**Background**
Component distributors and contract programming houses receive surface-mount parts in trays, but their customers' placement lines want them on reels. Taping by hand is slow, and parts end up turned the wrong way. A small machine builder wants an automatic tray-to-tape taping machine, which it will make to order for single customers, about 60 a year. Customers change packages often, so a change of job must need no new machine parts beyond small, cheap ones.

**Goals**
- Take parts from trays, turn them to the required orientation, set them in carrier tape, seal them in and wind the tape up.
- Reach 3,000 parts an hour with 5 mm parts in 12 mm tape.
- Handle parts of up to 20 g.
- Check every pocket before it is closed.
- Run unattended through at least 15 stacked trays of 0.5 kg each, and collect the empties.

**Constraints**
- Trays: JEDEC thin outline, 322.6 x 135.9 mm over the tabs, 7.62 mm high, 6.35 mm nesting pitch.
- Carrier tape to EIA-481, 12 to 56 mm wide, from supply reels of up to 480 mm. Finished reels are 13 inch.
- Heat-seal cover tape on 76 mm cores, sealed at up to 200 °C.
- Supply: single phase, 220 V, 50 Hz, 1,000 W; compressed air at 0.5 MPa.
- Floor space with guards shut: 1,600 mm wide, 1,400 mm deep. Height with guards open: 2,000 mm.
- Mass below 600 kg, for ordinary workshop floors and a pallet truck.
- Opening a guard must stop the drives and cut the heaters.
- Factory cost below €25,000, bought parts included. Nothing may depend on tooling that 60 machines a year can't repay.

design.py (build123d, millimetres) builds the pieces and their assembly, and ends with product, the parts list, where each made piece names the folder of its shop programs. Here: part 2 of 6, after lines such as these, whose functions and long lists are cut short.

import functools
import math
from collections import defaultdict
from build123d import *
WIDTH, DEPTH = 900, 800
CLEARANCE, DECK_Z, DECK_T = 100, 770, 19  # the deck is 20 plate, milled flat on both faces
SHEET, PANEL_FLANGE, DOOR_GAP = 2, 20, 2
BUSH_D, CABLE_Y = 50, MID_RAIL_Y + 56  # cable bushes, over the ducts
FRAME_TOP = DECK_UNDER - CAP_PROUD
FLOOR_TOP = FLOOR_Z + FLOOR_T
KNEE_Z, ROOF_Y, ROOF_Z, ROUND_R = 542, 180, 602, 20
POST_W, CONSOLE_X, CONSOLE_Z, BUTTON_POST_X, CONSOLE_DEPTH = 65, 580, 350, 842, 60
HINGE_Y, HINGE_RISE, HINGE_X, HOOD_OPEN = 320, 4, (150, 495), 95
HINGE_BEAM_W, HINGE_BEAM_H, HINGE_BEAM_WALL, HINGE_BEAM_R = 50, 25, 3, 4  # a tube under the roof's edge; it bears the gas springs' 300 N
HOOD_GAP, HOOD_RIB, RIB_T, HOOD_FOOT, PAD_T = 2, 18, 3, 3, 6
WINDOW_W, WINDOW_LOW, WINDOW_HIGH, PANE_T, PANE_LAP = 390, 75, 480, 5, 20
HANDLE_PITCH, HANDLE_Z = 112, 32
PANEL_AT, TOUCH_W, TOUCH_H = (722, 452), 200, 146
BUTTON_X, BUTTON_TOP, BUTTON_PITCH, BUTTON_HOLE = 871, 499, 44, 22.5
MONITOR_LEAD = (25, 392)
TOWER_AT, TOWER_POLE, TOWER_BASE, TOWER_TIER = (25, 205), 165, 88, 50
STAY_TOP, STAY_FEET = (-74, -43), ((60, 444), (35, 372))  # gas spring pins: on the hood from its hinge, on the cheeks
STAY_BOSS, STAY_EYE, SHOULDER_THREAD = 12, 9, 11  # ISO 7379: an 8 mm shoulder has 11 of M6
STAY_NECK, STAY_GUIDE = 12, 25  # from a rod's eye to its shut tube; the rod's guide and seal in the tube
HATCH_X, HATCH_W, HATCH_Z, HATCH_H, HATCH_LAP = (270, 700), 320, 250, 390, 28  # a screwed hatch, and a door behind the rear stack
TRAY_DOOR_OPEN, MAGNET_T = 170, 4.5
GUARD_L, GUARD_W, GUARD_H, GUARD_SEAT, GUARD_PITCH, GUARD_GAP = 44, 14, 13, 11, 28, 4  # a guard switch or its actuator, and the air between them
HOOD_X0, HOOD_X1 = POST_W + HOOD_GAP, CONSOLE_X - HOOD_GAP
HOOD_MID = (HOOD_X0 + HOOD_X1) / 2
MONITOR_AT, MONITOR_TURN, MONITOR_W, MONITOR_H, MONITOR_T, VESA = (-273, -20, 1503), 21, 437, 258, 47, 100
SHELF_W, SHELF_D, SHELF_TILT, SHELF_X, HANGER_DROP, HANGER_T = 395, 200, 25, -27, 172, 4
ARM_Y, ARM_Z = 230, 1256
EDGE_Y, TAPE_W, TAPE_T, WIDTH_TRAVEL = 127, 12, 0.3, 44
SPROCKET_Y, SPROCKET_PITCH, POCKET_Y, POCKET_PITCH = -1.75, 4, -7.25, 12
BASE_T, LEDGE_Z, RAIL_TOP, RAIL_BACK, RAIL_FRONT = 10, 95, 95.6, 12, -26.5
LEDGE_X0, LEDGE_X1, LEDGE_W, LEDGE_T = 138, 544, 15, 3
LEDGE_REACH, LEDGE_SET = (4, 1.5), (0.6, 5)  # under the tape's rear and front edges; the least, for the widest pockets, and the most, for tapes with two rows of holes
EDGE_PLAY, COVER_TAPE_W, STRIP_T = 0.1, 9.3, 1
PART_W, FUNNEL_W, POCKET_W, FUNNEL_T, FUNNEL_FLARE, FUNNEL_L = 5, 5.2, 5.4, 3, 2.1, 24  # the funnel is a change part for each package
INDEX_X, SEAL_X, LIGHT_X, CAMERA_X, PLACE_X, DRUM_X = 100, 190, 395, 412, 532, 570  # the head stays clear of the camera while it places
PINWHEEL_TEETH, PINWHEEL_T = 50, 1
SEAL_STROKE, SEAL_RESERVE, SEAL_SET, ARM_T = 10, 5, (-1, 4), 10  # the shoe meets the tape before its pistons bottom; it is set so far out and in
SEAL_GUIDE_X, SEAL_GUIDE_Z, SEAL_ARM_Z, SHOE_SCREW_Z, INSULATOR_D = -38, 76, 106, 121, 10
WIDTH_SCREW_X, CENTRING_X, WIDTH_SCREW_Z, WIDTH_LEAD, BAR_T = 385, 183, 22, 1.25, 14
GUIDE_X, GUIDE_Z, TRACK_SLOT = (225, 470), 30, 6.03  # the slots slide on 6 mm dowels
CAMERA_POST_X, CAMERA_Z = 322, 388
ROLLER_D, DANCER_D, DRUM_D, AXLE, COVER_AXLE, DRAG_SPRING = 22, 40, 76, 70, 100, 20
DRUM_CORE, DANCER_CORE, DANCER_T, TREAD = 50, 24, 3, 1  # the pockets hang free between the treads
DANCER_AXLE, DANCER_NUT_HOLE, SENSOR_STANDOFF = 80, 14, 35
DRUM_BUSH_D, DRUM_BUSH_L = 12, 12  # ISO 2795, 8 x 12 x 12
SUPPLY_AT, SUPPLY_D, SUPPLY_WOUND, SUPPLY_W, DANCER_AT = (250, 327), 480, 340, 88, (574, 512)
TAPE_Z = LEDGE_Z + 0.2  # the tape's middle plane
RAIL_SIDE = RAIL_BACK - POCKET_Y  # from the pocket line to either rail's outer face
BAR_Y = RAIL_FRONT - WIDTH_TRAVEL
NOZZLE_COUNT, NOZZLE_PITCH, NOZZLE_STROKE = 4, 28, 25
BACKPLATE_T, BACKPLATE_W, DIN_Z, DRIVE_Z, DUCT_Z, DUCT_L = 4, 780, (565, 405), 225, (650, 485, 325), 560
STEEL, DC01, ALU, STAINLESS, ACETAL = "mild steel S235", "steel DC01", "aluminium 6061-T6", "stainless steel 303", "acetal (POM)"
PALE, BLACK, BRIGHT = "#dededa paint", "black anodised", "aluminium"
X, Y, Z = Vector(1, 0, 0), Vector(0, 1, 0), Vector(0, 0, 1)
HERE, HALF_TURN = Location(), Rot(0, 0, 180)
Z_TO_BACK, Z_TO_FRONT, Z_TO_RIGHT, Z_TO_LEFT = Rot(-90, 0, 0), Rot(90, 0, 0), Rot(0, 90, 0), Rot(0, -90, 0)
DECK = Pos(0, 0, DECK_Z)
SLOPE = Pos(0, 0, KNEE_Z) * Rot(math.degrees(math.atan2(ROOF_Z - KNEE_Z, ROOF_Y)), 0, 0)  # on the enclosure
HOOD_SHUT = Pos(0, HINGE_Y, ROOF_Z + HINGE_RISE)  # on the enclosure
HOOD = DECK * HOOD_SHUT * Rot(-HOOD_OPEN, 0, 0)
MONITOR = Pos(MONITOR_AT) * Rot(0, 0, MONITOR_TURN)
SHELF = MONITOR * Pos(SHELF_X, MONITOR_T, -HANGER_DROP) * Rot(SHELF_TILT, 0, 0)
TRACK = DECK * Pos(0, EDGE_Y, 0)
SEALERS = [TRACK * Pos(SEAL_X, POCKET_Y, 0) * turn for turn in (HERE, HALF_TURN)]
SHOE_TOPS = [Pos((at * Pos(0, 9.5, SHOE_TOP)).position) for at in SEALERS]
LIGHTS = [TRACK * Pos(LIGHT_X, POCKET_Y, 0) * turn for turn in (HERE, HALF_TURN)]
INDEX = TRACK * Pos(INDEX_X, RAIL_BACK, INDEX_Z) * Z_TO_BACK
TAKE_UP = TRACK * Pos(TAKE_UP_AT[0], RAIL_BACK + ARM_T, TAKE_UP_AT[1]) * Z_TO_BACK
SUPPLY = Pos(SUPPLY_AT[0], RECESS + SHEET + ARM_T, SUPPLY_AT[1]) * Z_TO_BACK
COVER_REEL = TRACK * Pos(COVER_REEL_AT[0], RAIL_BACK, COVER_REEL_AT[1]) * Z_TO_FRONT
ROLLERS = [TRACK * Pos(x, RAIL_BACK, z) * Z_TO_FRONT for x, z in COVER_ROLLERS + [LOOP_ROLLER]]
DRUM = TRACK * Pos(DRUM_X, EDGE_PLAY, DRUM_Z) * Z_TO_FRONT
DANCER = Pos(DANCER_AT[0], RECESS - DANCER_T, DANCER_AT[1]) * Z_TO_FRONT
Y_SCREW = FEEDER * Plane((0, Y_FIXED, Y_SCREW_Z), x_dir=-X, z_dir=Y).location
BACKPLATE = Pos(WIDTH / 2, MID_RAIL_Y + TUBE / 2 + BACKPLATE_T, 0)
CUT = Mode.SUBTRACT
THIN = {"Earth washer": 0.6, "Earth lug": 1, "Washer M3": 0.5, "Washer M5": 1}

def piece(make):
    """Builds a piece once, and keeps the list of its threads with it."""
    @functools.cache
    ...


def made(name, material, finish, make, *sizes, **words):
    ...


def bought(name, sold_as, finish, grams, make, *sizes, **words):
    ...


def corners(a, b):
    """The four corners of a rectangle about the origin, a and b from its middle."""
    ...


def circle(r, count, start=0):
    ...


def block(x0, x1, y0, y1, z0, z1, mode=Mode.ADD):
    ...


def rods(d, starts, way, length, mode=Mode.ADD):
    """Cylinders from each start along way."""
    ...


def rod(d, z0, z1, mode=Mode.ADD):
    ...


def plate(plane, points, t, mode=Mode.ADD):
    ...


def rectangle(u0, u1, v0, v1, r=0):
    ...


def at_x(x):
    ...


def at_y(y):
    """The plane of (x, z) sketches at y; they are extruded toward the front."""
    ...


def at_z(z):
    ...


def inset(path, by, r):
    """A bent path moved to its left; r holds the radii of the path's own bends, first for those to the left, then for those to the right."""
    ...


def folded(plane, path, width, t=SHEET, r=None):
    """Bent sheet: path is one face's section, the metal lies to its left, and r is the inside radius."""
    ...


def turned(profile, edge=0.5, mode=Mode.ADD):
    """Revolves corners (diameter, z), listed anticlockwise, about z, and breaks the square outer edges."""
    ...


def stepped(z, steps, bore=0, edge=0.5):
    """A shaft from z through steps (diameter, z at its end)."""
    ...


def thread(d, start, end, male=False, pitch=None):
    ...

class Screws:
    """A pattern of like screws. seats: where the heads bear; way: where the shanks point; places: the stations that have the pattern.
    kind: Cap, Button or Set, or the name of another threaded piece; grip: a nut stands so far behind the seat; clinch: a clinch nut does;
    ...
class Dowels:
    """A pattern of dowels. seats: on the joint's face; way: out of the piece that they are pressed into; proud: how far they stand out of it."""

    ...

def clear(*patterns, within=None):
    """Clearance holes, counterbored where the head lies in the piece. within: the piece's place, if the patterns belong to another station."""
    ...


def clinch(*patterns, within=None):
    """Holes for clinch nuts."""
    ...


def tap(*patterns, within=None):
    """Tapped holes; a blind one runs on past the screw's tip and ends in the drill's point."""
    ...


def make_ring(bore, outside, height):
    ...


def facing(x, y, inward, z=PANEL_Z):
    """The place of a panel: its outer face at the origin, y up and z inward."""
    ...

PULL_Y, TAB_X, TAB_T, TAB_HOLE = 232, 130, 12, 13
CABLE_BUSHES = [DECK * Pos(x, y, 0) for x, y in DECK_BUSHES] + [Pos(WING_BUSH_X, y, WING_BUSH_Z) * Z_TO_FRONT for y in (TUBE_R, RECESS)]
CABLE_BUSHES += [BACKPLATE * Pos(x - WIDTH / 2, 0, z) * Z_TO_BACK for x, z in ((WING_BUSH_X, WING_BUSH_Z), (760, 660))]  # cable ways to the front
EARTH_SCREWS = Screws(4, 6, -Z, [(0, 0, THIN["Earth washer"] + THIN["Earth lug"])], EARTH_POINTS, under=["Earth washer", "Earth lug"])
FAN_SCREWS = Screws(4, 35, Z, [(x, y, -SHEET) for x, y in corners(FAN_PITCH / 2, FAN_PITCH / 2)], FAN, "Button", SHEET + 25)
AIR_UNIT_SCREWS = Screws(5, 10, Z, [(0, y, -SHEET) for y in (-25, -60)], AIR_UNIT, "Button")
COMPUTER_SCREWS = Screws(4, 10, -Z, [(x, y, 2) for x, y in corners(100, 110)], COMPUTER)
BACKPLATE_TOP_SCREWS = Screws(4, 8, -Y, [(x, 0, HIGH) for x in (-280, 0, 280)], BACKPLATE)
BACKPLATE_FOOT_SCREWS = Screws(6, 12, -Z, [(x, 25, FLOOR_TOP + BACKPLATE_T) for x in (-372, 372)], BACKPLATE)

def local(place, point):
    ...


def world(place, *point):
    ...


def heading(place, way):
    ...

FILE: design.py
# ---------------------------------------------------------------- electrics
DIN_UNITS = {  # name: sold as, finish, grams, width, height, depth, rail, middles along it
    "Main breaker": ("circuit breaker with 30 mA residual-current trip, 2 poles, C10, 230 V", "white plastic", 220, 36, 82, 72, 0, [-325]),
    "Branch breaker": ("circuit breaker, 1 pole, C6, 230 V", "white plastic", 110, 18, 82, 72, 0, [-295, -275, -255, -235]),
    "Contactor": ("contactor 12 A with mirror contact, coil 24 V 3 W", "#50545a plastic", 480, 45, 78, 95, 0, [-200, -153]),
    "Safety relay": ("two-channel safety relay 24 V 2 W, feedback loop, manual reset", "#e6c619 plastic", 200, 23, 99, 112, 0, [-116]),
    "PLC": ("PLC 24 V 12 W, 8 pulse axes, 32 inputs, 32 outputs", "#4a5668 plastic", 900, 180, 90, 82, 0, [-12]),
    "PLC extension": ("PLC extension 24 V 3 W, 16 inputs, 16 outputs", "#4a5668 plastic", 260, 55, 90, 82, 0, [108]),
    "Temperature module": ("two-loop thermocouple controller 24 V 2 W", "#4a5668 plastic", 200, 45, 90, 82, 0, [160]),
    "Mains filter": ("mains filter 230 V 10 A", "zinc steel", 450, 50, 90, 70, 1, [-315]),
    "Control supply": ("power supply 230 V to 24 V 6.5 A", "zinc steel", 700, 42, 110, 115, 1, [-255]),
    "Stepper supply": ("power supply 230 V to 48 V 5 A", "zinc steel", 1000, 63, 110, 115, 1, [-190]),
    "Heater relay": ("solid-state relay 230 V 10 A with sink", "black plastic", 230, 23, 100, 100, 1, [-130, -100]),
    "Take-up relay": ("relay 230 V, coil 24 V, with the run capacitor of a 15 W motor", "#50545a plastic", 150, 35, 80, 70, 1, [-55]),
    "Terminal block": ("terminal block, 12 ways, 2.5 mm2", "#9a9da0 plastic", 130, 66, 50, 48, 1, [10, 80]),
    "Earth block": ("earth terminal block, 10 ways, 4 mm2", "#6aa82e plastic", 160, 56, 50, 48, 1, [150]),
}
PLATE_UNITS = {  # name: sold as, finish, grams, width, height, depth, middles (x, z)
    "Servo drive": ("servo drive 230 V 400 W, 2.8 A, 8.4 A peak", "#2c2e33 plastic", 1100, 50, 150, 150, [(-315, DRIVE_Z - 8)]),
    "Stepper drive": ("closed-loop stepper drive 48 V 5 A", "black paint", 320, 34, 110, 76, [(x, DRIVE_Z) for x in (-240, -190)]),
    "Nozzle drive": ("stepper drive 24 V 1 A", "black paint", 110, 24, 80, 56, [(-130 + 38 * k, DRIVE_Z) for k in range(NOZZLE_COUNT)]),
    "Valve island": ("valve island 24 V, 8 valves 5/2, with pressure switch", "aluminium", 1300, 150, 90, 60, [(315, 400)]),
    "Dump valve": ("safety exhaust valve 3/2, 24 V 2 W, open without power, with soft start", "aluminium", 380, 40, 70, 60, [(285, 560)]),
}
DIN_RAILS = [BACKPLATE * Pos(-80, 0, z) for z in DIN_Z]
DUCTS = [BACKPLATE * Pos(-80, 0, z) for z in DUCT_Z]
DIN_SCREWS = Screws(4, 6, -Y, [(x, 1, 0) for x in (-265, 0, 265)], DIN_RAILS, "Button")
DUCT_SCREWS = Screws(4, 6, -Y, [(x, 2, 0) for x in (-240, 240)], DUCTS, "Button")
UNIT_PLACES = {name: [DIN_RAILS[u[6]] * Pos(x + 80, 0, 0) for x in u[7]] for name, u in DIN_UNITS.items()}
UNIT_PLACES |= {name: [BACKPLATE * Pos(x, 0, z) for x, z in u[6]] for name, u in PLATE_UNITS.items()}
UNIT_SCREWS = {name: Screws(4, 8, -Y, [(0, 3, side * (u[4] / 2 + 7)) for side in (-1, 1)], UNIT_PLACES[name]) for name, u in PLATE_UNITS.items()}


@piece
def make_backplate():
    with BuildPart() as back:
        folded(at_x(-BACKPLATE_W / 2), [(-BACKPLATE_T, FRAME_TOP - 5), (-BACKPLATE_T, FLOOR_TOP), (40, FLOOR_TOP)], BACKPLATE_W, BACKPLATE_T)
        rods(BUSH_D, [local(BACKPLATE, at.position) for at in CABLE_BUSHES[-2:]], -Y, BACKPLATE_T, CUT)
        clear(BACKPLATE_TOP_SCREWS, BACKPLATE_FOOT_SCREWS)
        tap(DIN_SCREWS, DUCT_SCREWS, EARTH_SCREWS, *UNIT_SCREWS.values(), within=BACKPLATE)
    return back.part


@piece
def make_din_rail():  # EN 60715, 35 x 7.5
    with BuildPart() as rail:
        side = [(7.5, 12.5), (7.5, 17.5), (6.5, 17.5), (6.5, 13.5), (0, 13.5)]
        plate(at_x(-DUCT_L / 2), [(1, 12.5)] + side + [(y, -z) for y, z in side[::-1]] + [(1, -12.5)], DUCT_L)
        clear(DIN_SCREWS)
    return rail.part


@piece
def make_duct():
    with BuildPart() as duct:
        block(-DUCT_L / 2, DUCT_L / 2, 0, 60, -20, 20)
        block(-DUCT_L / 2, DUCT_L / 2, 2, 60, -18, 18, CUT)
        with Locations(*[(x, 35, 0) for x in range(-270, 271, 20)]):
            Box(9, 50, 40, mode=CUT)
        clear(DUCT_SCREWS)
    return duct.part


@piece
def make_duct_lid():
    with BuildPart() as lid:
        block(-DUCT_L / 2, DUCT_L / 2, 55, 62, -21.5, 21.5)
        block(-DUCT_L / 2, DUCT_L / 2, 55, 60, -20, 20, CUT)
    return lid.part


@piece
def make_din_unit(w, h, depth):
    with BuildPart() as unit:
        block(-w / 2, w / 2, 3, depth * 0.72, -h / 2, h / 2)
        block(-w / 2, w / 2, 3, depth, -h * 0.28, h * 0.28)
        block(-w / 2, w / 2, 3, 7.5, -17.5, 17.5, CUT)
        count = max(int(w // 14), 1)
        rods(5, [((k - (count - 1) / 2) * 14, depth * 0.72, z) for k in range(count) for z in (-h * 0.39, h * 0.39)], -Y, 6, CUT)  # terminals
    return unit.part


@piece
def make_plate_unit(name):
    w, h, depth = PLATE_UNITS[name][3:6]
    with BuildPart() as unit:
        block(-w / 2, w / 2, 0, 3, -h / 2 - 13, h / 2 + 13)
        block(-w / 2, w / 2, 0, depth - 10, -h / 2, h / 2)
        for z in (-h * 0.4, h * 0.05):
            block(-w * 0.3, w * 0.3, 0, depth, z, z + h * 0.35)  # keyed plugs
        clear(UNIT_SCREWS[name])
    return unit.part


@piece
def make_computer():
    with BuildPart() as computer:
        block(-108, 108, -130, 130, 0, 2)
        block(-90, 90, -130, 130, 0, 150)
        with Locations(*[(x, 0, 150) for x in range(-75, 76, 15)]):
            Box(8, 260, 24, mode=CUT)  # cooling fins
        clear(COMPUTER_SCREWS)
    return computer.part


@piece
def make_fan():
    with BuildPart() as fan:
        plate(Plane.XY, rectangle(-60, 60, -60, 60, 6), 25)
        rod(114, 0, 25, CUT)
        rod(42, 2, 25)
        with PolarLocations(0, 2, 45):
            with Locations((0, 0, 23.5)):
                Box(116, 6, 3)
        with PolarLocations(36, 7):
            with Locations((0, 0, 11)):
                Box(36, 24, 1.5, rotation=(35, 0, 0))
        clear(FAN_SCREWS)
    return fan.part


@piece
def make_air_unit():
    with BuildPart() as unit:
        block(-45, 45, -75, 45, 0, 10)
        block(-45, 45, 5, 45, 0, 50)
        rods(36, [(x, 5, 32) for x in (-22, 22)], -Y, 85)  # bowls
        rods(28, [(-22, 45, 30)], Y, 35)  # regulator knob
        rods(15, [(x, 25, 0) for x in (-25, 25)], -Z, 20)  # outlets, through the panel
        rods(15, [(45, 25, 30)], X, 22)  # 8 mm inlet
        tap(AIR_UNIT_SCREWS)
    return unit.part


@piece
def make_gland():
    with BuildPart() as gland:
        stepped(-8, [(16, 0), (20, 3.5), (15.2, 5.5), (21.2, 25)], 9)
        thread(16, (0, 0, 0), (0, 0, -8), True, 1.5)
    return gland.part


@piece
def make_blow_coupler():
    with BuildPart() as coupler:
        stepped(-10, [(16, 0), (21, 5), (15, 18)], 5)
        thread(16, (0, 0, 0), (0, 0, -10), True, 1.5)
    return coupler.part


@piece
def make_plug():
    with BuildPart() as plug:
        plate(Plane.XY, rectangle(-18, 18, 0, 45, 8), 24)
        rods(4.8, [(x, 45, 12) for x in (-9.5, 9.5)], Y, 19)
    return plug.part


made("Backplate", "galvanised steel DX51D", "zinc steel", make_backplate)
for name, u in DIN_UNITS.items():
    bought(name, u[0] + ", with DIN rail clip", *u[1:3], make_din_unit, *u[3:6])
for name, u in PLATE_UNITS.items():
    bought(name, *u[:3], make_plate_unit, name)
bought("DIN rail", "DIN rail 35 x 7.5 x 560", "zinc steel", 190, make_din_rail)
bought("Duct", "slotted wiring duct 40 x 60 x 560", "#8d9094 plastic", 190, make_duct)
bought("Duct lid", "slotted wiring duct 40 x 60 x 560", "#8d9094 plastic", 70, make_duct_lid)
bought("Computer", "fanless vision computer 230 V 65 W", "black paint", 5500, make_computer)
bought("Mains plug", "earthed mains plug 250 V 10 A, on the cord", "black plastic", 45, make_plug)
bought("Fan", "fan 120 x 25, 24 V 4 W", "black plastic", 160, make_fan)
bought("Air unit", "shut-off valve and filter-regulator, 0.5 MPa, with two outlets", "#2c2e33 plastic", 650, make_air_unit)
bought("Mains gland", "cable gland M16 x 1.5", "black plastic", 9, make_gland)
bought("Blow coupler", "bulkhead air coupler M16 x 1.5", "nickel", 38, make_blow_coupler)


# ---------------------------------------------------------------- enclosure and hood
ROUND = (ROUND_R, ROUND_R - SHEET)
SKIN = [(HINGE_Y + HOOD_GAP, ROOF_Z), (ROOF_Y, ROOF_Z), (0, KNEE_Z), (0, 0)]  # section of roof, slope and front
HOOD_SKIN = [(y - HINGE_Y, z - ROOF_Z - HINGE_RISE) for y, z in [(HINGE_Y - HOOD_GAP, ROOF_Z), *SKIN[1:3], (0, HOOD_FOOT)]]
HOOD_FACE = HOOD_SHUT.inverse() * Pos(HOOD_MID, 0, 0) * Z_TO_FRONT  # on the hood: y up its front, z outward
LINER = HOOD * HOOD_SHUT.inverse() * SLOPE * Pos(HOOD_MID, 0, 0)
LUGS = [DECK * Pos(x, y, 0) for x, ys in ((SHEET + 15, (240, 700)), (WIDTH - SHEET - 15, (100, 600))) for y in ys]
HINGES = [Pos(x, 0, 0) for x in HINGE_X]
HATCH = DECK * Pos(HATCH_X[0], DEPTH, HATCH_Z) * Z_TO_BACK
TRAY_DOOR = facing(HATCH_X[1], DEPTH, -Y, DECK_Z + HATCH_Z)
TRAY_DOOR_HINGES = [TRAY_DOOR * Plane(((HATCH_W - DOOR_GAP) / 2, y, -HINGE_RISE), x_dir=Y, z_dir=-Z).location for y in (-130, 130)]
TRAY_DOOR_PULL, CATCH = (-90, 0), TRAY_DOOR * Pos(-HATCH_W / 2, 0, SHEET)
HINGE_BEAM = DECK * Pos(SHEET, SKIN[0][0] + HINGE_BEAM_W / 2, ROOF_Z - SHEET - HINGE_BEAM_H / 2)
BUTTONS = [DECK * Pos(BUTTON_X, 0, BUTTON_TOP - BUTTON_PITCH * k) * Z_TO_FRONT for k in range(7)]
STOP_BUTTON, READER = DECK * SLOPE * Pos(858, 52, 0), DECK * SLOPE * Pos(826, 122, 0)
TOUCH_PANEL = DECK * Pos(PANEL_AT[0], 0, PANEL_AT[1]) * Z_TO_FRONT
TOWER = DECK * Pos(*TOWER_AT, ROOF_Z)
REGULATOR = DECK * Pos(808, 56, CONSOLE_Z)
LAMP = HINGE_BEAM * Pos(478, 0, -HINGE_BEAM_H / 2)
# Each guard carries a coded actuator, which stands beside its switch when the guard is shut, with only air between them: hood, tray door
GUARD_SWITCHES = [DECK * Plane((POST_W + PAD_T, 10 + GUARD_W + GUARD_GAP, 32), x_dir=Z, z_dir=X).location, CATCH * Pos(10 - GUARD_W - GUARD_GAP, 80, PAD_T) * Rot(0, 0, 90)]
ACTUATORS = [HOOD * HOOD_SHUT.inverse() * Plane((HOOD_X0 + RIB_T, 10, 32), x_dir=Z, z_dir=X).location, CATCH * Pos(10, 80, PAD_T) * Rot(0, 0, 90)]
ARM_BASE = Pos(0, ARM_Y, ARM_Z)
EXIT_SHELF = DECK * Pos(0, 335, 115)
HOOD_FEET = [HOOD * HOOD_FACE * Pos(x, HOOD_FOOT, -11) * Z_TO_BACK for x in (-225, 225)]
WINDOW_MID, WINDOW_H = (WINDOW_LOW + WINDOW_HIGH) / 2, WINDOW_HIGH - WINDOW_LOW

# Each gas spring has a pin on the hood and one on a cheek; z of their places points to the hood's middle.
STAY_X, STAY_TURNS = (HOOD_X0 + RIB_T + STAY_BOSS, HOOD_X1 - RIB_T - STAY_BOSS), (Z_TO_RIGHT, Z_TO_LEFT)
TOP_PINS = [HOOD * Pos(x, *STAY_TOP) * turn for x, turn in zip(STAY_X, STAY_TURNS)]
FOOT_PINS = [DECK * Pos(x, *foot) * turn for x, foot, turn in zip(STAY_X, STAY_FEET, STAY_TURNS)]
STAYS = [Plane(world(foot, 0, 0, (STAY_EYE + 1) / 2), x_dir=X, z_dir=top.position - foot.position).location for top, foot in zip(TOP_PINS, FOOT_PINS)]
STAY_OPEN = [(top.position - foot.position).length for top, foot in zip(TOP_PINS, FOOT_PINS)]
STAY_STROKE = [length - math.dist((HINGE_Y + STAY_TOP[0], ROOF_Z + HINGE_RISE + STAY_TOP[1]), foot) + 3 for length, foot in zip(STAY_OPEN, STAY_FEET)]

LUG_SCREWS = Screws(6, 16, -Z, [(0, 0, 6)], LUGS)
HATCH_SCREWS = Screws(4, 8, -Z, [(x, y, SHEET) for x, y in corners(HATCH_W / 2 + HATCH_LAP / 2, HATCH_H / 2 - 20)], HATCH, "Button", clinch=2 * SHEET)
ROOF_HINGE_SCREWS = Screws(4, 10, -Z, [(x, 16, -1) for x in (-14, 14)], [DECK * HOOD_SHUT * at for at in HINGES], "Button")
HOOD_HINGE_SCREWS = Screws(4, 8, -Z, [(x, -16, -1) for x in (-14, 14)], [HOOD * at for at in HINGES], "Button", clinch=3 + SHEET)
JAMB_HINGE_SCREWS = Screws(4, 8, -Z, [seat.position for seat in ROOF_HINGE_SCREWS.seats], TRAY_DOOR_HINGES, "Button", clinch=3 + SHEET)
DOOR_HINGE_SCREWS = Screws(4, 8, -Z, [seat.position for seat in HOOD_HINGE_SCREWS.seats], TRAY_DOOR_HINGES, "Button", clinch=3 + SHEET)
DOOR_MAGNET = Screws(4, 6, Z, [(14, 0, MAGNET_T)], CATCH, "Door magnet")
PANE_SCREWS = Screws(4, 14, -Z, [(x, WINDOW_MID + y, 0) for side in (-1, 1) for along in (-160, 0, 160) for x, y in ((along, side * (WINDOW_H / 2 + 10)), (side * (WINDOW_W / 2 + 10), along))],
                     HOOD * HOOD_FACE, "Button", 2 * SHEET + PANE_T)
LINER_SCREWS = Screws(4, 8, -Z, [(x, y, 0) for x in (-175, 0, 175) for y in (30, 164)], LINER, "Button", 2 * SHEET)
HANDLE_SCREWS = Screws(6, 12, Z, [(x, HANDLE_Z, -SHEET) for x in (-HANDLE_PITCH / 2, HANDLE_PITCH / 2)], HOOD * HOOD_FACE)
TOP_PIN_SCREWS = Screws(6, SHOULDER_THREAD, -Z, [(0, 0, 0)], TOP_PINS, "Stay pin")
FOOT_PIN_SCREWS = Screws(6, SHOULDER_THREAD, -Z, [(0, 0, 0)], FOOT_PINS, "Stay pin")
READER_SCREWS = Screws(4, 8, Z, [(x, 0, -SHEET) for x in (-20, 20)], READER)
REGULATOR_BRACKET_SCREWS = Screws(4, 8, Z, [(x, -14, -SHEET) for x in (-20, 20)], REGULATOR, clinch=2 * SHEET)
REGULATOR_SCREWS = Screws(4, 8, -Y, [(-8, 0, z) for z in (-70, -120)], REGULATOR)
GUARD_SWITCH_SCREWS = Screws(4, 16, -Z, [(x, 0, GUARD_SEAT) for x in (-GUARD_PITCH / 2, GUARD_PITCH / 2)], GUARD_SWITCHES + ACTUATORS[1:], "Button")
HOOD_ACTUATOR_SCREWS = Screws(4, GUARD_SEAT + RIB_T, -Z, [seat.position for seat in GUARD_SWITCH_SCREWS.seats], ACTUATORS[0], "Button")
ARM_BASE_SCREWS = Screws(6, 20, -X, [(SHEET + PAD_T, y, z) for y, z in corners(18, 80)], ARM_BASE)
EXIT_SHELF_SCREWS = Screws(4, 8, X, [(-RIB_T, y, 22) for y in (-45, 45)], EXIT_SHELF, "Button", clinch=RIB_T + SHEET)
VESA_SCREWS = Screws(4, 16, -Y, [(x, MONITOR_T + HANGER_T + 4, z) for x, z in corners(VESA / 2, VESA / 2)], MONITOR)
SHELF_SCREWS = Screws(4, 8, Z, [(x - SHELF_X, y, -HANGER_T) for x in (-60, 60) for y in (-40, -120)], SHELF, "Button", clinch=HANGER_T + SHEET)


@piece
def make_side_wall(left):
    with BuildPart() as wall:
        plate(at_x(0), [(DEPTH, 0), (DEPTH, ROOF_Z, 2 * SHEET)] + inset(SKIN, 0, ROUND)[1:], SHEET)
        if left:
            plate(at_x(0), rectangle(66, 200, -10, 140, 5), SHEET, CUT)  # the tape and the take-up arm leave here
            clear(ARM_BASE_SCREWS, within=DECK)
            clinch(EXIT_SHELF_SCREWS, within=DECK)
    return wall.part


@piece
def make_roof():
    with BuildPart() as roof:
        folded(at_x(SHEET), [(DEPTH, 0), (DEPTH, ROOF_Z), (HINGE_Y + HOOD_GAP, ROOF_Z)], WIDTH - 2 * SHEET)
        for x in HATCH_X:
            plate(at_y(DEPTH), rectangle(x - HATCH_W / 2, x + HATCH_W / 2, HATCH_Z - HATCH_H / 2, HATCH_Z + HATCH_H / 2, 4), SHEET, CUT)
        rods(22, [(*MONITOR_LEAD, ROOF_Z)], -Z, SHEET, CUT)
        clear(ROOF_HINGE_SCREWS, within=DECK)
        clinch(HATCH_SCREWS, JAMB_HINGE_SCREWS, within=DECK)
    return roof.part


@piece
def make_hinge_beam():
    """From wall to wall; it carries the hood's hinges, and ties post and console to the roof."""
    w, h, length = HINGE_BEAM_W / 2, HINGE_BEAM_H / 2, WIDTH - 2 * SHEET
    with BuildPart() as beam:
        for wall, mode in ((0, Mode.ADD), (HINGE_BEAM_WALL, CUT)):
            plate(at_x(0), rectangle(wall - w, w - wall, wall - h, h - wall, HINGE_BEAM_R - wall), length, mode)
        tap(ROOF_HINGE_SCREWS, within=HINGE_BEAM)
    return beam.part


@piece
def make_grommet():
    with BuildPart() as grommet:
        stepped(-SHEET - 2, [(26, -SHEET), (22, 0), (26, 2)], 12)
    return grommet.part


@piece
def make_hatch():
    w, h = HATCH_W / 2 + HATCH_LAP, HATCH_H / 2 + HATCH_LAP
    with BuildPart() as hatch:
        plate(Plane.XY, rectangle(-w, w, -h, h, 4), SHEET)
        clear(HATCH_SCREWS)
    return hatch.part


@piece
def make_tray_door():  # the empty trays are taken out here
    (x, y), w, h = TRAY_DOOR_PULL, HATCH_W / 2 - DOOR_GAP, HATCH_H / 2 - DOOR_GAP
    with BuildPart() as door:
        plate(Plane.XY, rectangle(-w, w, -h, h, 3), SHEET)
        plate(Plane.XY, rectangle(x - 42, x + 42, y - 14, y + 14, 2), SHEET, CUT)
        clinch(DOOR_HINGE_SCREWS, within=TRAY_DOOR)
    return door.part


@piece
def make_door_catch():
    """Welded inside the jamb; it holds the magnet that the tray door shuts on."""
    with BuildPart() as catch:
        plate(at_y(TAB_T / 2), [(-20, 0), (-2, 0), (-2, MAGNET_T), (24, MAGNET_T), (24, 13), (-20, 13)], TAB_T)
        tap(DOOR_MAGNET)
    return catch.part


@piece
def make_post_skin():
    with BuildPart() as skin:
        folded(at_x(SHEET), SKIN, POST_W - SHEET, r=ROUND_R - SHEET)
        rods(16.5, [(*TOWER_AT, ROOF_Z)], -Z, SHEET, CUT)
    return skin.part


@piece
def make_console_skin():
    with BuildPart() as skin:
        folded(at_x(CONSOLE_X), SKIN, WIDTH - SHEET - CONSOLE_X, r=ROUND_R - SHEET)
        block(CONSOLE_X, BUTTON_POST_X, 0, SHEET, 0, CONSOLE_Z, CUT)
        x, z = PANEL_AT
        plate(at_y(SHEET), rectangle(x - TOUCH_W / 2 + 4, x + TOUCH_W / 2 - 4, z - TOUCH_H / 2 + 4, z + TOUCH_H / 2 - 4), SHEET, CUT)
        for at in BUTTONS + [STOP_BUTTON]:
            rods(BUTTON_HOLE, [local(DECK, world(at, 0, 0, 1))], heading(at, -Z), SHEET + 2, CUT)
        rods(8, [local(DECK, world(READER, 0, 0, 1))], heading(READER, -Z), SHEET + 2, CUT)
        clear(READER_SCREWS, within=DECK)
    return skin.part


@piece
def make_cheek(left):
    """The return of the post, or of the console, beside the hood; it carries a gas spring."""
    depth, low = (90, 0) if left else (CONSOLE_DEPTH, CONSOLE_Z)
    with BuildPart() as cheek:
        plate(at_x(0), inset(SKIN, SHEET, ROUND)[:3] + [(SHEET, low), (depth, low), (depth, KNEE_Z - 15, 10), (ROOF_Y + 10, ROOF_Z - 28, 10), (SKIN[0][0], ROOF_Z - 28)], RIB_T)
    return cheek.part


@piece
def make_console_return():
    with BuildPart() as strip:
        folded(at_y(CONSOLE_DEPTH), [(CONSOLE_X + RIB_T, CONSOLE_Z), (BUTTON_POST_X, CONSOLE_Z), (BUTTON_POST_X, 0)], CONSOLE_DEPTH - SHEET)
        clinch(REGULATOR_BRACKET_SCREWS, within=DECK)
    return strip.part


@piece
def make_lug():
    with BuildPart() as lug:
        plate(Plane.XY, rectangle(-15, 15, -20, 20, 1), 6)
        clear(LUG_SCREWS)
    return lug.part


@piece
def make_switch_pad():
    with BuildPart() as pad:
        plate(at_z(-PAD_T), rectangle(-GUARD_L / 2, GUARD_L / 2, -GUARD_W / 2, GUARD_W / 2, 1), PAD_T)
        tap(GUARD_SWITCH_SCREWS)
    return pad.part


@piece
def make_earth_pad():
    with BuildPart() as pad:
        plate(at_z(-PAD_T), rectangle(-9, 9, -9, 9, 1), PAD_T)
        tap(EARTH_SCREWS)
    return pad.part


@piece
def make_arm_doubler():  # spreads the monitor arm's load over the wall
    with BuildPart() as doubler:
        plate(at_x(SHEET), rectangle(-60, 60, -104, 104, 5), PAD_T)
        clear(ARM_BASE_SCREWS)
    return doubler.part


@piece
def make_stay_boss(length):
    with BuildPart() as boss:
        stepped(-length, [(18, 0)], 6)
        thread(6, (0, 0, 0), (0, 0, -length))
    return boss.part


@piece
def make_hood_skin():  # its front is as wide as its top
    (back, top), (y, z) = HOOD_SKIN[0], HOOD_SKIN[-1]
    with BuildPart() as hood:
        folded(at_x(HOOD_X0), [(back - 2 * SHEET, top), *HOOD_SKIN[1:3], (y, z + 2 * SHEET)], HOOD_X1 - HOOD_X0, r=ROUND_R - SHEET)
        folded(at_x(HOOD_X0), [(back, top - HOOD_RIB), (back, top), (back - 10, top)], HOOD_X1 - HOOD_X0)  # this flange carries the gas springs' thrust from the ribs to the hinges
        folded(at_x(HOOD_X0), [(y, z + 10), (y, z), (y + HOOD_RIB, z)], HOOD_X1 - HOOD_X0)
        plate(Plane(HOOD_FACE).offset(-SHEET), rectangle(-WINDOW_W / 2, WINDOW_W / 2, WINDOW_LOW, WINDOW_HIGH, 8), SHEET, CUT)
        clear(PANE_SCREWS, LINER_SCREWS, HANDLE_SCREWS, within=HOOD)
        clinch(HOOD_HINGE_SCREWS, within=HOOD)
    return hood.part


@piece
def make_hood_rib():
    path = [(HOOD_SKIN[0][0] - SHEET, HOOD_SKIN[0][1]), *HOOD_SKIN[1:3], (HOOD_SKIN[3][0], HOOD_SKIN[3][1] + 5)]
    outer, inner, (y, z) = inset(path, SHEET, ROUND), inset(path, HOOD_RIB, (ROUND_R + 8, 0)), STAY_TOP
    with BuildPart() as rib:
        plate(at_x(0), [(*outer[0][:2], SHEET), *outer[1:], inner[3], inner[2], (*inner[1][:2], 4), (y - 14, z - 14, 8), (y + 14, z - 14, 8), inner[0]], RIB_T)
        tap(HOOD_ACTUATOR_SCREWS, within=HOOD * Pos(HOOD_X0, 0, 0))
    return rib.part


@piece
def make_hood_liner():
    with BuildPart() as liner:
        plate(at_z(-2 * SHEET), rectangle(-215, 215, 22, 172, 3), SHEET)
        clear(LINER_SCREWS)
    return liner.part


@piece
def make_pane(frame):
    """The window, and the frame that holds it."""
    w, h = WINDOW_W / 2, WINDOW_H / 2
    z, t = (-2 * SHEET - PANE_T, SHEET) if frame else (-SHEET - PANE_T, PANE_T)
    with BuildPart() as pane:
        plate(at_z(z), rectangle(-w - PANE_LAP, w + PANE_LAP, WINDOW_MID - h - PANE_LAP, WINDOW_MID + h + PANE_LAP, 5), t)
        if frame:
            plate(at_z(z), rectangle(-w, w, WINDOW_LOW, WINDOW_HIGH, 8), t, CUT)
        clear(PANE_SCREWS)
    return pane.part


@piece
def make_handle():
    w = HANDLE_PITCH / 2
    with BuildPart() as handle:
        plate(at_y(HANDLE_Z + 10), [(-w - 8, 0), (8 - w, 0), (8 - w, 40, 8), (w - 8, 40, 8), (w - 8, 0), (w + 8, 0), (w + 8, 54, 20), (-w - 8, 54, 20)], 20)
        tap(HANDLE_SCREWS)
    return handle.part


@piece
def make_hinge_leaf(moving):
    with BuildPart() as leaf:
        block(-22, 22, *((-25, -4.5) if moving else (4.5, 25)), -HINGE_RISE, -1)
        for x0, x1 in [(-8, 8)] if moving else [(-22, -8.1), (8.1, 22)]:
            block(x0, x1, *((-5, 0) if moving else (0, 5)), -HINGE_RISE, -1)
            rods(7.8, [(x0, 0, 0)], X, x1 - x0)
        rods(4.1 if moving else 4, [(-22, 0, 0)], X, 44, CUT if moving else Mode.ADD)
        clear(HOOD_HINGE_SCREWS if moving else ROOF_HINGE_SCREWS)
    return leaf.part


@piece
def make_hood_foot():
    with BuildPart() as foot:
        turned([(0, -HOOD_FOOT), (8.4, -HOOD_FOOT), (10, 0), (0, 0)], 0)
    return foot.part


def eye(z):
    rods(15, [(-STAY_EYE / 2, 0, z)], X, STAY_EYE)
    rods(8.05, [(-STAY_EYE / 2 - 5, 0, z)], X, STAY_EYE + 10, CUT)


@piece
def make_stay_rod(length, stroke):
    piston = STAY_NECK + stroke + STAY_GUIDE
    with BuildPart() as stay:
        stepped(5, [(6, piston), (12, piston + 6)], edge=0)
        eye(0)
    return stay.part


@piece
def make_stay_tube(length, stroke):
    piston = STAY_NECK + stroke + STAY_GUIDE
    with BuildPart() as stay:
        stepped(piston - STAY_GUIDE, [(16, length - 14), (8, length - 5)])
        rod(12.1, piston, piston + 6 + stroke, CUT)
        rod(6.1, piston - STAY_GUIDE, piston, CUT)
        eye(length)
    return stay.part


@piece
def make_switch_body():
    """A 22 mm control unit to IEC 60947-5-1."""
    with BuildPart() as body:
        turned([(0, -45), (20, -45), (20, -14), (22, -14), (22, 0), (29, 0), (29, 6), (26, 9), (22, 9), (22, 3), (0, 3)], 0)
        thread(22, (0, 0, 0), (0, 0, -14), True, 1)
    return body.part


@piece
def make_switch_cap(kind):
    with BuildPart() as cap:
        stepped(3, [(22.06, 20), (40, 32)] if kind == "stop" else [(22.06, 11)], edge=3 if kind == "stop" else 1)
        if kind == "selector":
            plate(at_z(11), rectangle(-3.5, 3.5, -10, 10, 2), 13)
    return cap.part


@piece
def make_touch_panel():
    w, h = TOUCH_W / 2, TOUCH_H / 2
    with BuildPart() as panel:
        plate(Plane.XY, rectangle(-w, w, -h, h, 4), 6)
        block(4 - w, w - 4, 4 - h, h - 4, -32, 0)
        block(12 - w, w - 12, 24 - h, h - 24, 5, 6, CUT)
    return panel.part


@piece
def make_slab(w, h, z, t):
    """A flat glass or screen."""
    with BuildPart() as slab:
        block(-w / 2, w / 2, -h / 2, h / 2, z, z + t)
    return slab.part


@piece
def make_tower_pole():
    with BuildPart() as pole:
        stepped(-12, [(16, 0), (28, 5), (17, TOWER_POLE), (40, TOWER_POLE + TOWER_BASE)], 10)
        with Locations((0, 0, TOWER_POLE + TOWER_BASE - 20)):
            with PolarLocations(20, 12):
                Box(6, 3, 22, mode=CUT)  # the buzzer's slots
        thread(16, (0, 0, 0), (0, 0, -12), True, 1.5)
    return pole.part


@piece
def make_tower_tier(k):
    z = TOWER_POLE + TOWER_BASE + k * TOWER_TIER
    with BuildPart() as tier:
        stepped(z, [(40, z + (TOWER_TIER if k < 3 else 8))], edge=1)
    return tier.part


@piece
def make_reader():
    with BuildPart() as reader:
        plate(at_y(22), [(-38, 0), (38, 0), (38, 9, 4), (-5, 24, 8), (-38, 24, 5)], 44)
        tap(READER_SCREWS)
    return reader.part


@piece
def make_regulator_bracket():
    with BuildPart() as bracket:
        folded(at_x(-30), [(0, -140), (0, 0), (-26, 0)], 60)
        clear(REGULATOR_BRACKET_SCREWS, REGULATOR_SCREWS)
    return bracket.part


@piece
def make_regulator():
    with BuildPart() as regulator:
        plate(at_z(-140), rectangle(-23, 7, -32, -SHEET, 3), 88)
        rods(22, [(-8, -17, -52)], Z, 22)
        rods(12, [(x, -17, -140) for x in (-15, -1)], -Z, 26)  # fittings
        rods(16, [(7, -17, -128)], X, 14)  # gauge port
        tap(REGULATOR_SCREWS)
    return regulator.part


@piece
def make_regulator_knob():
    with BuildPart() as knob:
        rods(18, [(-8, -32, -62)], -Y, 12)
    return knob.part


@piece
def make_lamp():
    with BuildPart() as lamp:
        rod(30, -8, 0)
        neck = Edge.make_spline([Vector(0, 0, -6), Vector(28, -55, -30), Vector(52, -107, -67)], [Vector(0, -0.4, -1), Vector(0.3, -0.55, -0.8)])
        sweep(Plane(neck @ 0, z_dir=neck % 0) * Face(Wire.make_circle(4)), neck)
        rods(18, [neck @ 1 - neck % 1], neck % 1, 45)
    return lamp.part


@piece
def make_guard_switch():  # and its actuator
    with BuildPart() as switch:
        plate(Plane.XY, rectangle(-GUARD_L / 2, GUARD_L / 2, -GUARD_W / 2, GUARD_W / 2, 2), GUARD_H)
        clear(GUARD_SWITCH_SCREWS)
    return switch.part


@piece
def make_exit_shelf():
    with BuildPart() as shelf:
        folded(at_y(70), [(0, 36), (0, 0), (-160, 0)][::-1], 140, RIB_T)
        plate(Plane.XY, [(-160, 70), (-160, -70), (-90, -70)], RIB_T, CUT)
        clear(EXIT_SHELF_SCREWS)
    return shelf.part


@piece
def make_arm_base():
    with BuildPart() as base:
        plate(at_x(-16), rectangle(-30, 30, -102, 102, 12), 16)
        block(-46, -10, -14, 14, -56, -20)
        rods(38, [(-46, 0, -60)], Z, 44)
        tap(ARM_BASE_SCREWS)
    return base.part


@piece
def make_monitor_arm():
    pivot, knuckle = Vector(world(ARM_BASE, -46, 0, -16)), Vector(0, MONITOR_T + 45, -15)
    root = local(MONITOR, pivot)
    with BuildPart() as arm:
        plate(at_y(MONITOR_T + HANGER_T + 4), rectangle(-58, 58, -58, 58, 8), 4)
        rods(36, [(0, MONITOR_T + HANGER_T + 2, 0)], Y, 39)
        rods(38, [root], Z, 45)
        rods(40, [knuckle - Z * 45], Z, 75)
        link = knuckle - Z * 30 - (root + Z * 27)
        plate(Plane(root + Z * 27, x_dir=link.cross(Z), z_dir=link), rectangle(-14, 14, -17, 17, 6), link.length)
        clear(VESA_SCREWS)
    return arm.part


@piece
def make_monitor():
    w, h = MONITOR_W / 2, MONITOR_H / 2
    with BuildPart() as monitor:
        plate(at_y(20), rectangle(-w, w, -h, h, 5), 20)
        plate(at_y(MONITOR_T), rectangle(-140, 140, -90, 90, 20), MONITOR_T - 10)
        block(14 - w, w - 14, 0, 2, 20 - h, h - 14, CUT)
        tap(VESA_SCREWS)  # VESA 100
    return monitor.part


@piece
def make_shelf_hanger():
    tip = (MONITOR_T - 140 * math.cos(math.radians(SHELF_TILT)), -HANGER_DROP - 140 * math.sin(math.radians(SHELF_TILT)))
    with BuildPart() as hanger:
        folded(at_x(-80), [(MONITOR_T, 62), (MONITOR_T, -HANGER_DROP), tip], 160, HANGER_T)
        block(-40, 40, -120, 60, -300, -75, CUT)
        clear(VESA_SCREWS, SHELF_SCREWS, within=MONITOR)
    return hanger.part

@piece
def make_shelf():
    with BuildPart() as shelf:
        folded(at_x(-SHELF_W / 2), [(-SHELF_D, 18), (-SHELF_D, 0), (-20, 0)], SHELF_W)
        folded(at_y(-20), [(-SHELF_W / 2 - 5, 24), (-SHELF_W / 2 - 5, 0), (SHELF_W / 2 + 5, 0), (SHELF_W / 2 + 5, 24)], SHELF_D - 26)
        clinch(SHELF_SCREWS)
    return shelf.part


@piece
def make_keyboard():
    with BuildPart() as keyboard:
        plate(at_z(SHEET), rectangle(-178, 112, 4 - SHELF_D, 144 - SHELF_D, 6), 14)
        block(-168, 102, 10 - SHELF_D, 5, SHEET, SHEET + 3, CUT)  # room between its feet
        with Locations((-33, 74 - SHELF_D, 18)):
            with GridLocations(19, 21, 15, 6):
                Box(15, 16, 6)
    return keyboard.part


@piece
def make_mouse():
    with BuildPart() as mouse:
        plate(at_z(SHEET), rectangle(128, 193, 3 - SHELF_D, 105 - SHELF_D, 26), 34)
        fillet(mouse.edges().group_by(Axis.Z)[-1], 20)
    return mouse.part


@piece
def make_blow_gun():
    with BuildPart() as gun:
        rods(10, [(-46, 0, -60)], -Z, 10)
        rods(20, [(-48, 0, -66)], Vector(0.15, 0, -1), 85)
        rods(13, [(-36, 0, -146)], Vector(0.15, 0, -1), 22)
    return gun.part


made("Left wall", DC01, PALE, make_side_wall, True)
made("Right wall", DC01, PALE, make_side_wall, False)
made("Roof", DC01, PALE, make_roof)
made("Hatch", DC01, PALE, make_hatch)
made("Hinge beam", STEEL, PALE, make_hinge_beam)
made("Tray door", DC01, PALE, make_tray_door)
made("Door catch", STEEL, PALE, make_door_catch)
made("Post skin", DC01, PALE, make_post_skin)
made("Console skin", DC01, PALE, make_console_skin)
made("Post cheek", DC01, PALE, make_cheek, True)
made("Console cheek", DC01, PALE, make_cheek, False)
made("Console return", DC01, PALE, make_console_return)
made("Lug", STEEL, PALE, make_lug)
made("Switch pad", STEEL, PALE, make_switch_pad)
made("Earth pad", STEEL, PALE, make_earth_pad)
made("Arm doubler", STEEL, PALE, make_arm_doubler)
made("Hood boss", STEEL, PALE, make_stay_boss, STAY_BOSS)
made("Cheek boss", STEEL, PALE, make_stay_boss, STAY_BOSS + RIB_T + HOOD_GAP)
made("Hood skin", DC01, PALE, make_hood_skin)
made("Hood rib", DC01, PALE, make_hood_rib)
made("Hood liner", DC01, PALE, make_hood_liner)
made("Pane", "acrylic", "#8a6a48 plastic", make_pane, False)
made("Pane frame", DC01, PALE, make_pane, True)
made("Regulator bracket", DC01, "black paint", make_regulator_bracket)
made("Exit shelf", DC01, "#2f4468 paint", make_exit_shelf)
made("Shelf hanger", STEEL, "black paint", make_shelf_hanger)
made("Shelf", DC01, PALE, make_shelf)
bought("Grommet", "rubber grommet for a 22 mm hole", "black rubber", 2, make_grommet, material="rubber")
bought("Handle", "bow handle, 112 centres, M6", "black plastic", 60, make_handle)
bought("Fixed leaf", "butt hinge 44 x 50", "black paint", 28, make_hinge_leaf, False)
bought("Moving leaf", "butt hinge 44 x 50", "black paint", 22, make_hinge_leaf, True)
bought("Hood foot", "FOOT 10x3", None, 0, make_hood_foot)
for side, length, stroke in zip(("Left", "Right"), STAY_OPEN, STAY_STROKE):
    bought(f"{side} stay rod", f"gas spring 250 N, {length:.0f} long, with eyes", "chrome", 45, make_stay_rod, length, stroke)
    bought(f"{side} stay tube", f"gas spring 250 N, {length:.0f} long, with eyes", "black paint", 110, make_stay_tube, length, stroke)
bought("Switch body", "22 mm control unit with contact block, 24 V", "chrome", 40, make_switch_body)
BUTTON_COLOURS = {"Power": "#a9e0cf", "Reset": "#f0d060", "Stop": "#e87888", "Start": "#1fa878"}
for name, colour in BUTTON_COLOURS.items():
    bought(f"{name} button", f"lit push-button head 22 mm, {name.lower()}", colour + " plastic", 4, make_switch_cap, "button")
bought("Selector", "selector head 22 mm", "black plastic", 6, make_switch_cap, "selector")
bought("Emergency stop", "latching mushroom head 40 mm", "#d81e1e plastic", 18, make_switch_cap, "stop")
bought("Stop collar", "yellow emergency-stop collar", "#f0c020 plastic", 8, make_ring, 28.94, 54, 9)
bought("Touch panel", "7 inch touch panel 24 V 8 W with mounting clip", "#85878c plastic", 520, make_touch_panel)
bought("Touch screen", "7 inch touch panel 24 V 8 W with mounting clip", "white plastic", 60, make_slab, TOUCH_W - 24, TOUCH_H - 48, 5, 0.8)
TOWER_NAME = "three-colour signal tower 24 V 3 W on a pole"
bought("Tower pole", TOWER_NAME, "#d8d6cc plastic", 230, make_tower_pole)
TOWER_TIERS = {"Green tier": "#1c6a30", "Yellow tier": "#f6dc28", "Red tier": "#d42a1c", "Tower cap": "#d8d6cc"}
for k, (name, colour) in enumerate(TOWER_TIERS.items()):
    bought(name, TOWER_NAME, colour + " plastic", 30 if k < 3 else 8, make_tower_tier, k)
bought("Code reader", "label code reader 5 V 1 W", "black plastic", 90, make_reader)
bought("Seal regulator", "precision air regulator with throttles, 0 to 0.5 MPa", "aluminium", 210, make_regulator)
bought("Regulator knob", "precision air regulator with throttles, 0 to 0.5 MPa", "#9a1c28 plastic", 5, make_regulator_knob)
bought("Work lamp", "gooseneck LED lamp 24 V 1 W with magnet foot", "white plastic", 90, make_lamp)
bought("Guard switch", "coded RFID safety switch 24 V, two channels, on within 8 and off beyond 15", "black plastic", 25, make_guard_switch)
bought("Guard actuator", "coded tag for an RFID guard, passive", "black plastic", 10, make_guard_switch)
bought("Arm base", "monitor wall arm, VESA 100, 10 kg", "black paint", 700, make_arm_base, material=STEEL)
bought("Monitor arm", "monitor wall arm, VESA 100, 10 kg", "black paint", 1300, make_monitor_arm)
bought("Monitor", "18.5 inch monitor 230 V 15 W", "black plastic", 1900, make_monitor)
bought("Monitor screen", "18.5 inch monitor 230 V 15 W", "#c4c8d4 plastic", 400, make_slab, MONITOR_W - 28, MONITOR_H - 34, 0, 1)
bought("Keyboard", "compact USB keyboard", "black plastic", 420, make_keyboard)
bought("Mouse", "USB mouse", "black plastic", 80, make_mouse)
bought("Blow gun", "blow gun with magnet", "#c8382a plastic", 90, make_blow_gun)


# ---------------------------------------------------------------- tape track, sealer and reels
MOVING_FACE, ARM_BACK, BAR_FRONT = -TAPE_W - EDGE_PLAY, RAIL_BACK + ARM_T, BAR_Y - BAR_T
LEDGE_SEAT, MOVING_X1, FUNNEL_X0, COVER_GUIDE_X, COVER_GUIDE_T = LEDGE_Z - LEDGE_T, 524, PLACE_X - FUNNEL_L / 2, (224, 242), 4
COVER_TAPE_Y, COVER_GUIDE_ROOF = -2.6, RAIL_TOP + 0.5  # the cover tape's rear edge, just inside the sprocket holes
# On each rail lie a ledge, which is the shoe's anvil, and a shim, which guides the tape's edge; the front ones are turned over. y runs from the rail's face away from the tape.
EDGES = [TRACK * Pos(0, EDGE_PLAY, 0), TRACK * Pos(0, MOVING_FACE, 0)]
EDGE_TURNS, EDGE_HOLE_Y = (HERE, Rot(180, 0, 0)), 6
LEDGES = [at * Pos(0, 0, LEDGE_Z - LEDGE_T / 2) * turn * Pos(0, -EDGE_PLAY - reach, 0) for at, turn, reach in zip(EDGES, EDGE_TURNS, LEDGE_REACH)]
SHIMS = [at * Pos(0, 0, (LEDGE_Z + RAIL_TOP) / 2) * turn for at, turn in zip(EDGES, EDGE_TURNS)]
SHIM_HOLES, COVER_GUIDE_HOLES, STRIP_HOLES, FUNNEL_HOLES = (146,), (228, 238), (300, 380, 450, 514), (PLACE_X - 7, PLACE_X + 7)
EDGE_HOLES = SHIM_HOLES + COVER_GUIDE_HOLES + STRIP_HOLES + FUNNEL_HOLES
FUNNEL = TRACK * Pos(PLACE_X, POCKET_Y, RAIL_TOP)
POCKET_SENSOR = TRACK * Pos(PLACE_X - 3 * POCKET_PITCH, EDGE_PLAY, 68) * Z_TO_FRONT
SENSOR_WAY = (POCKET_SENSOR.position.X - 20, 72)  # for its lead, through the fixed rail
SEAL_GUIDES = [at * Pos(SEAL_GUIDE_X, RAIL_SIDE, SEAL_GUIDE_Z) * HALF_TURN for at in SEALERS]
INSULATORS = [at * Pos(x, 15.5, SHOE_SCREW_Z) * Z_TO_BACK for at in SEALERS for x in (-20, 20)]
LEAD_CLAMPS = [at * Pos(0, 26.5, SHOE_SCREW_Z + 9) for at in SEALERS]
SEAL_VALVE = DECK * Pos(235, 275, 0)
# The flanges are set to the tape's edges; z runs away from the tape.
DRUM_FLANGE = DRUM * Pos(0, 0, TAPE_W + 3 * EDGE_PLAY)
DRUM_BUSHES = [DRUM * Pos(0, 0, z) for z in (EDGE_PLAY, AXLE - EDGE_PLAY - DRUM_BUSH_L)]
DANCER_FLANGES = [Pos(DANCER_AT[0], EDGE_Y + y, DANCER_AT[1]) * turn for y, turn in ((2 * EDGE_PLAY, Z_TO_BACK), (-TAPE_W - 2 * EDGE_PLAY, Z_TO_FRONT))]
WIDTH_SCREW = TRACK * Pos(WIDTH_SCREW_X, EDGE_PLAY, WIDTH_SCREW_Z) * Z_TO_FRONT
SHOULDER = 2  # of the bores that bushes, rods and the width nut go into
GUIDES = [TRACK * Pos(x, EDGE_PLAY + SHOULDER, GUIDE_Z) * Z_TO_BACK for x in GUIDE_X]
STOP_PIN = (330, MOVING_FACE + 3)
CAMERA = TRACK * Pos(CAMERA_X, POCKET_Y, CAMERA_Z)
NEMA_23 = corners(47.14 / 2, 47.14 / 2)
GEARHEAD = circle(41, 4, 45)
MOTOR_GAP = 65  # from a spindle's plate to its motor
INDEX_MOTOR, TAKE_UP_MOTOR = INDEX * Pos(0, 0, MOTOR_GAP), TAKE_UP * Pos(0, 0, MOTOR_GAP)
SHUTTLE_MOTOR = Y_SCREW * Pos(0, 0, -51) * Rot(180, 0, 0)
WHEEL_Z = RAIL_BACK - SPROCKET_Y - PINWHEEL_T / 2  # from the rail's back to the pinwheel
REEL_Z, REEL_FLANGE = -20, 2  # a reel's rear face, along its spindle
DRIVE_PIN_D, DRIVE_PIN_R, DRIVE_PIN_TURN = 2, 9.3, 60
DRIVE_PINS = [at * Rot(0, 0, DRIVE_PIN_TURN) * Pos(DRIVE_PIN_R, 0, REEL_Z) for at in (TAKE_UP, SUPPLY)]
TAKE_UP_W = TAPE_W + 0.4 + 2 * REEL_FLANGE
CLAMPS = [TAKE_UP * Pos(0, 0, REEL_Z - TAKE_UP_W) * Rot(180, 0, 0), SUPPLY * Pos(0, 0, REEL_Z - SUPPLY_W) * Rot(180, 0, -90)]
COVER_CLAMP, COVER_ARBOR, COVER_SPIGOT = COVER_REEL * Pos(0, 0, 24), 16, 4.5
TAPE_SENSORS = [DANCER * Pos(-22, 70, SENSOR_STANDOFF - DANCER_T), TRACK * Pos(-72, RAIL_BACK, 38) * Z_TO_FRONT]  # the first looks to the right, at the rising tape's pocket line
FUSES = [at * Pos(-10, 0, 0) * HALF_TURN for at in SHOE_TOPS]
GUIDE_RINGS = [ROLLERS[3] * Pos(0, 0, z) for z in (13.4, 25.1)]  # pushed along the last roller to the cover tape's edges
CLIP = TRACK * Pos(-45, ARM_BACK, 36)
BLADE_UP = TAPE_Z + TAPE_T / 2 + 0.05 + SEAL_STROKE

TRACK_BOLTS = Screws(5, 20, -Z, [(x, 47, BASE_T + THIN["Washer M5"]) for x in (150, 360, 500)], TRACK, under=["Washer M5"])
TRACK_DOWELS = Dowels(Z, [(CENTRING_X, y, 0) for y in (-38, 45)], TRACK)  # in the deck; they keep the track square while it is shifted
FIXED_RAIL_DOWELS = Dowels(Z, [(x, 6, BASE_T) for x in (280, 400)], TRACK)
FIXED_RAIL_SCREWS = Screws(5, 16, Z, [(x, 6, 5.5) for x in (160, 345, 500)], TRACK)
BAR_SCREWS = Screws(5, 25, -Z, [(x, BAR_Y - BAR_T / 2, 28) for x in (215, 355)], TRACK)
CENTRING_BLOCK_SCREWS = Screws(4, 30, -Z, [(CENTRING_X + x, BAR_FRONT - 8, 22) for x in (-14, 14)], TRACK)
CENTRING_SCREW = Screws(6, 50, Y, [(CENTRING_X, BAR_FRONT - 13, WIDTH_SCREW_Z)], TRACK, "Centring screw")
SHIM_SCREWS = Screws(3, 8, -Z, [(x, EDGE_HOLE_Y, RAIL_TOP) for x in SHIM_HOLES], EDGES[0], "Button")
COVER_GUIDE_SCREWS = Screws(3, 12, -Z, [(x, EDGE_HOLE_Y, RAIL_TOP + COVER_GUIDE_T) for x in COVER_GUIDE_HOLES], EDGES[0], "Button")
POCKET_COVER_SCREWS = Screws(3, 10, -Z, [(x, EDGE_HOLE_Y, RAIL_TOP + STRIP_T) for x in STRIP_HOLES], EDGES[0], "Button")
FUNNEL_SCREWS = Screws(3, 12, -Z, [(x, EDGE_HOLE_Y, RAIL_TOP + FUNNEL_T) for x in FUNNEL_HOLES], EDGES[0], "Button")
FRONT_SHIM_SCREWS = Screws(3, 8, -Z, [(x, -EDGE_HOLE_Y, RAIL_TOP) for x in SHIM_HOLES + COVER_GUIDE_HOLES[:1]], EDGES[1], "Button")
STRIP_SCREWS = Screws(3, 10, -Z, [(x, -EDGE_HOLE_Y, RAIL_TOP + STRIP_T) for x in STRIP_HOLES], EDGES[1], "Button")
POCKET_SENSOR_SCREWS = Screws(3, 12, -Z, [(x, -4, 7) for x in (-8, 8)], POCKET_SENSOR)
KEEPER_SCREWS = Screws(3, 6, -Z, [(INDEX_X + x, 6, RAIL_TOP + 1) for x in (-22, 22)], TRACK, "Button")
SEAL_CYLINDER_SCREWS = Screws(4, 25, -Y, [(x, RAIL_SIDE + 16, 47) for x in (-11, 11)], SEALERS)
SEAL_RAIL_SCREWS = Screws(3, 8, Y, [(0, -3, z) for z in (-32.5, -12.5, 7.5)], SEAL_GUIDES)
SEAL_CARRIAGE_SCREWS = Screws(3, 12, Y, [(x, -19, z) for x, z in corners(7.5, 5)], SEAL_GUIDES)
SEAL_ARM_SCREWS = Screws(3, 18, -Z, [(x, 34, SEAL_ARM_Z + 6 + THIN["Washer M3"]) for x in (-12, 12)], SEALERS, under=["Washer M3"])
LEAD_CLAMP_SCREWS = Screws(3, 6, -Z, [(0, 0, 1)], LEAD_CLAMPS, "Button")
SEAL_VALVE_SCREWS = Screws(4, 10, -Z, [(x, 0, 4) for x in (-15, 15)], SEAL_VALVE)
SHOE_SCREWS = Screws(3, 20, -Y, [(x, 29.5, SHOE_SCREW_Z) for x in (-20, 20)], SEALERS)
HEATER_SCREWS = Screws(3, 8, -Z, [(0, 9.5, 124.47)], SEALERS, "Set")
FUSE_SCREWS = Screws(4, 6, -Z, [(0, 0, 1)], FUSES)
LIGHT_HOLDER_SCREWS = Screws(4, 12, -Y, [(x, RAIL_SIDE + 6, 86) for x in (-25, 25)], LIGHTS)
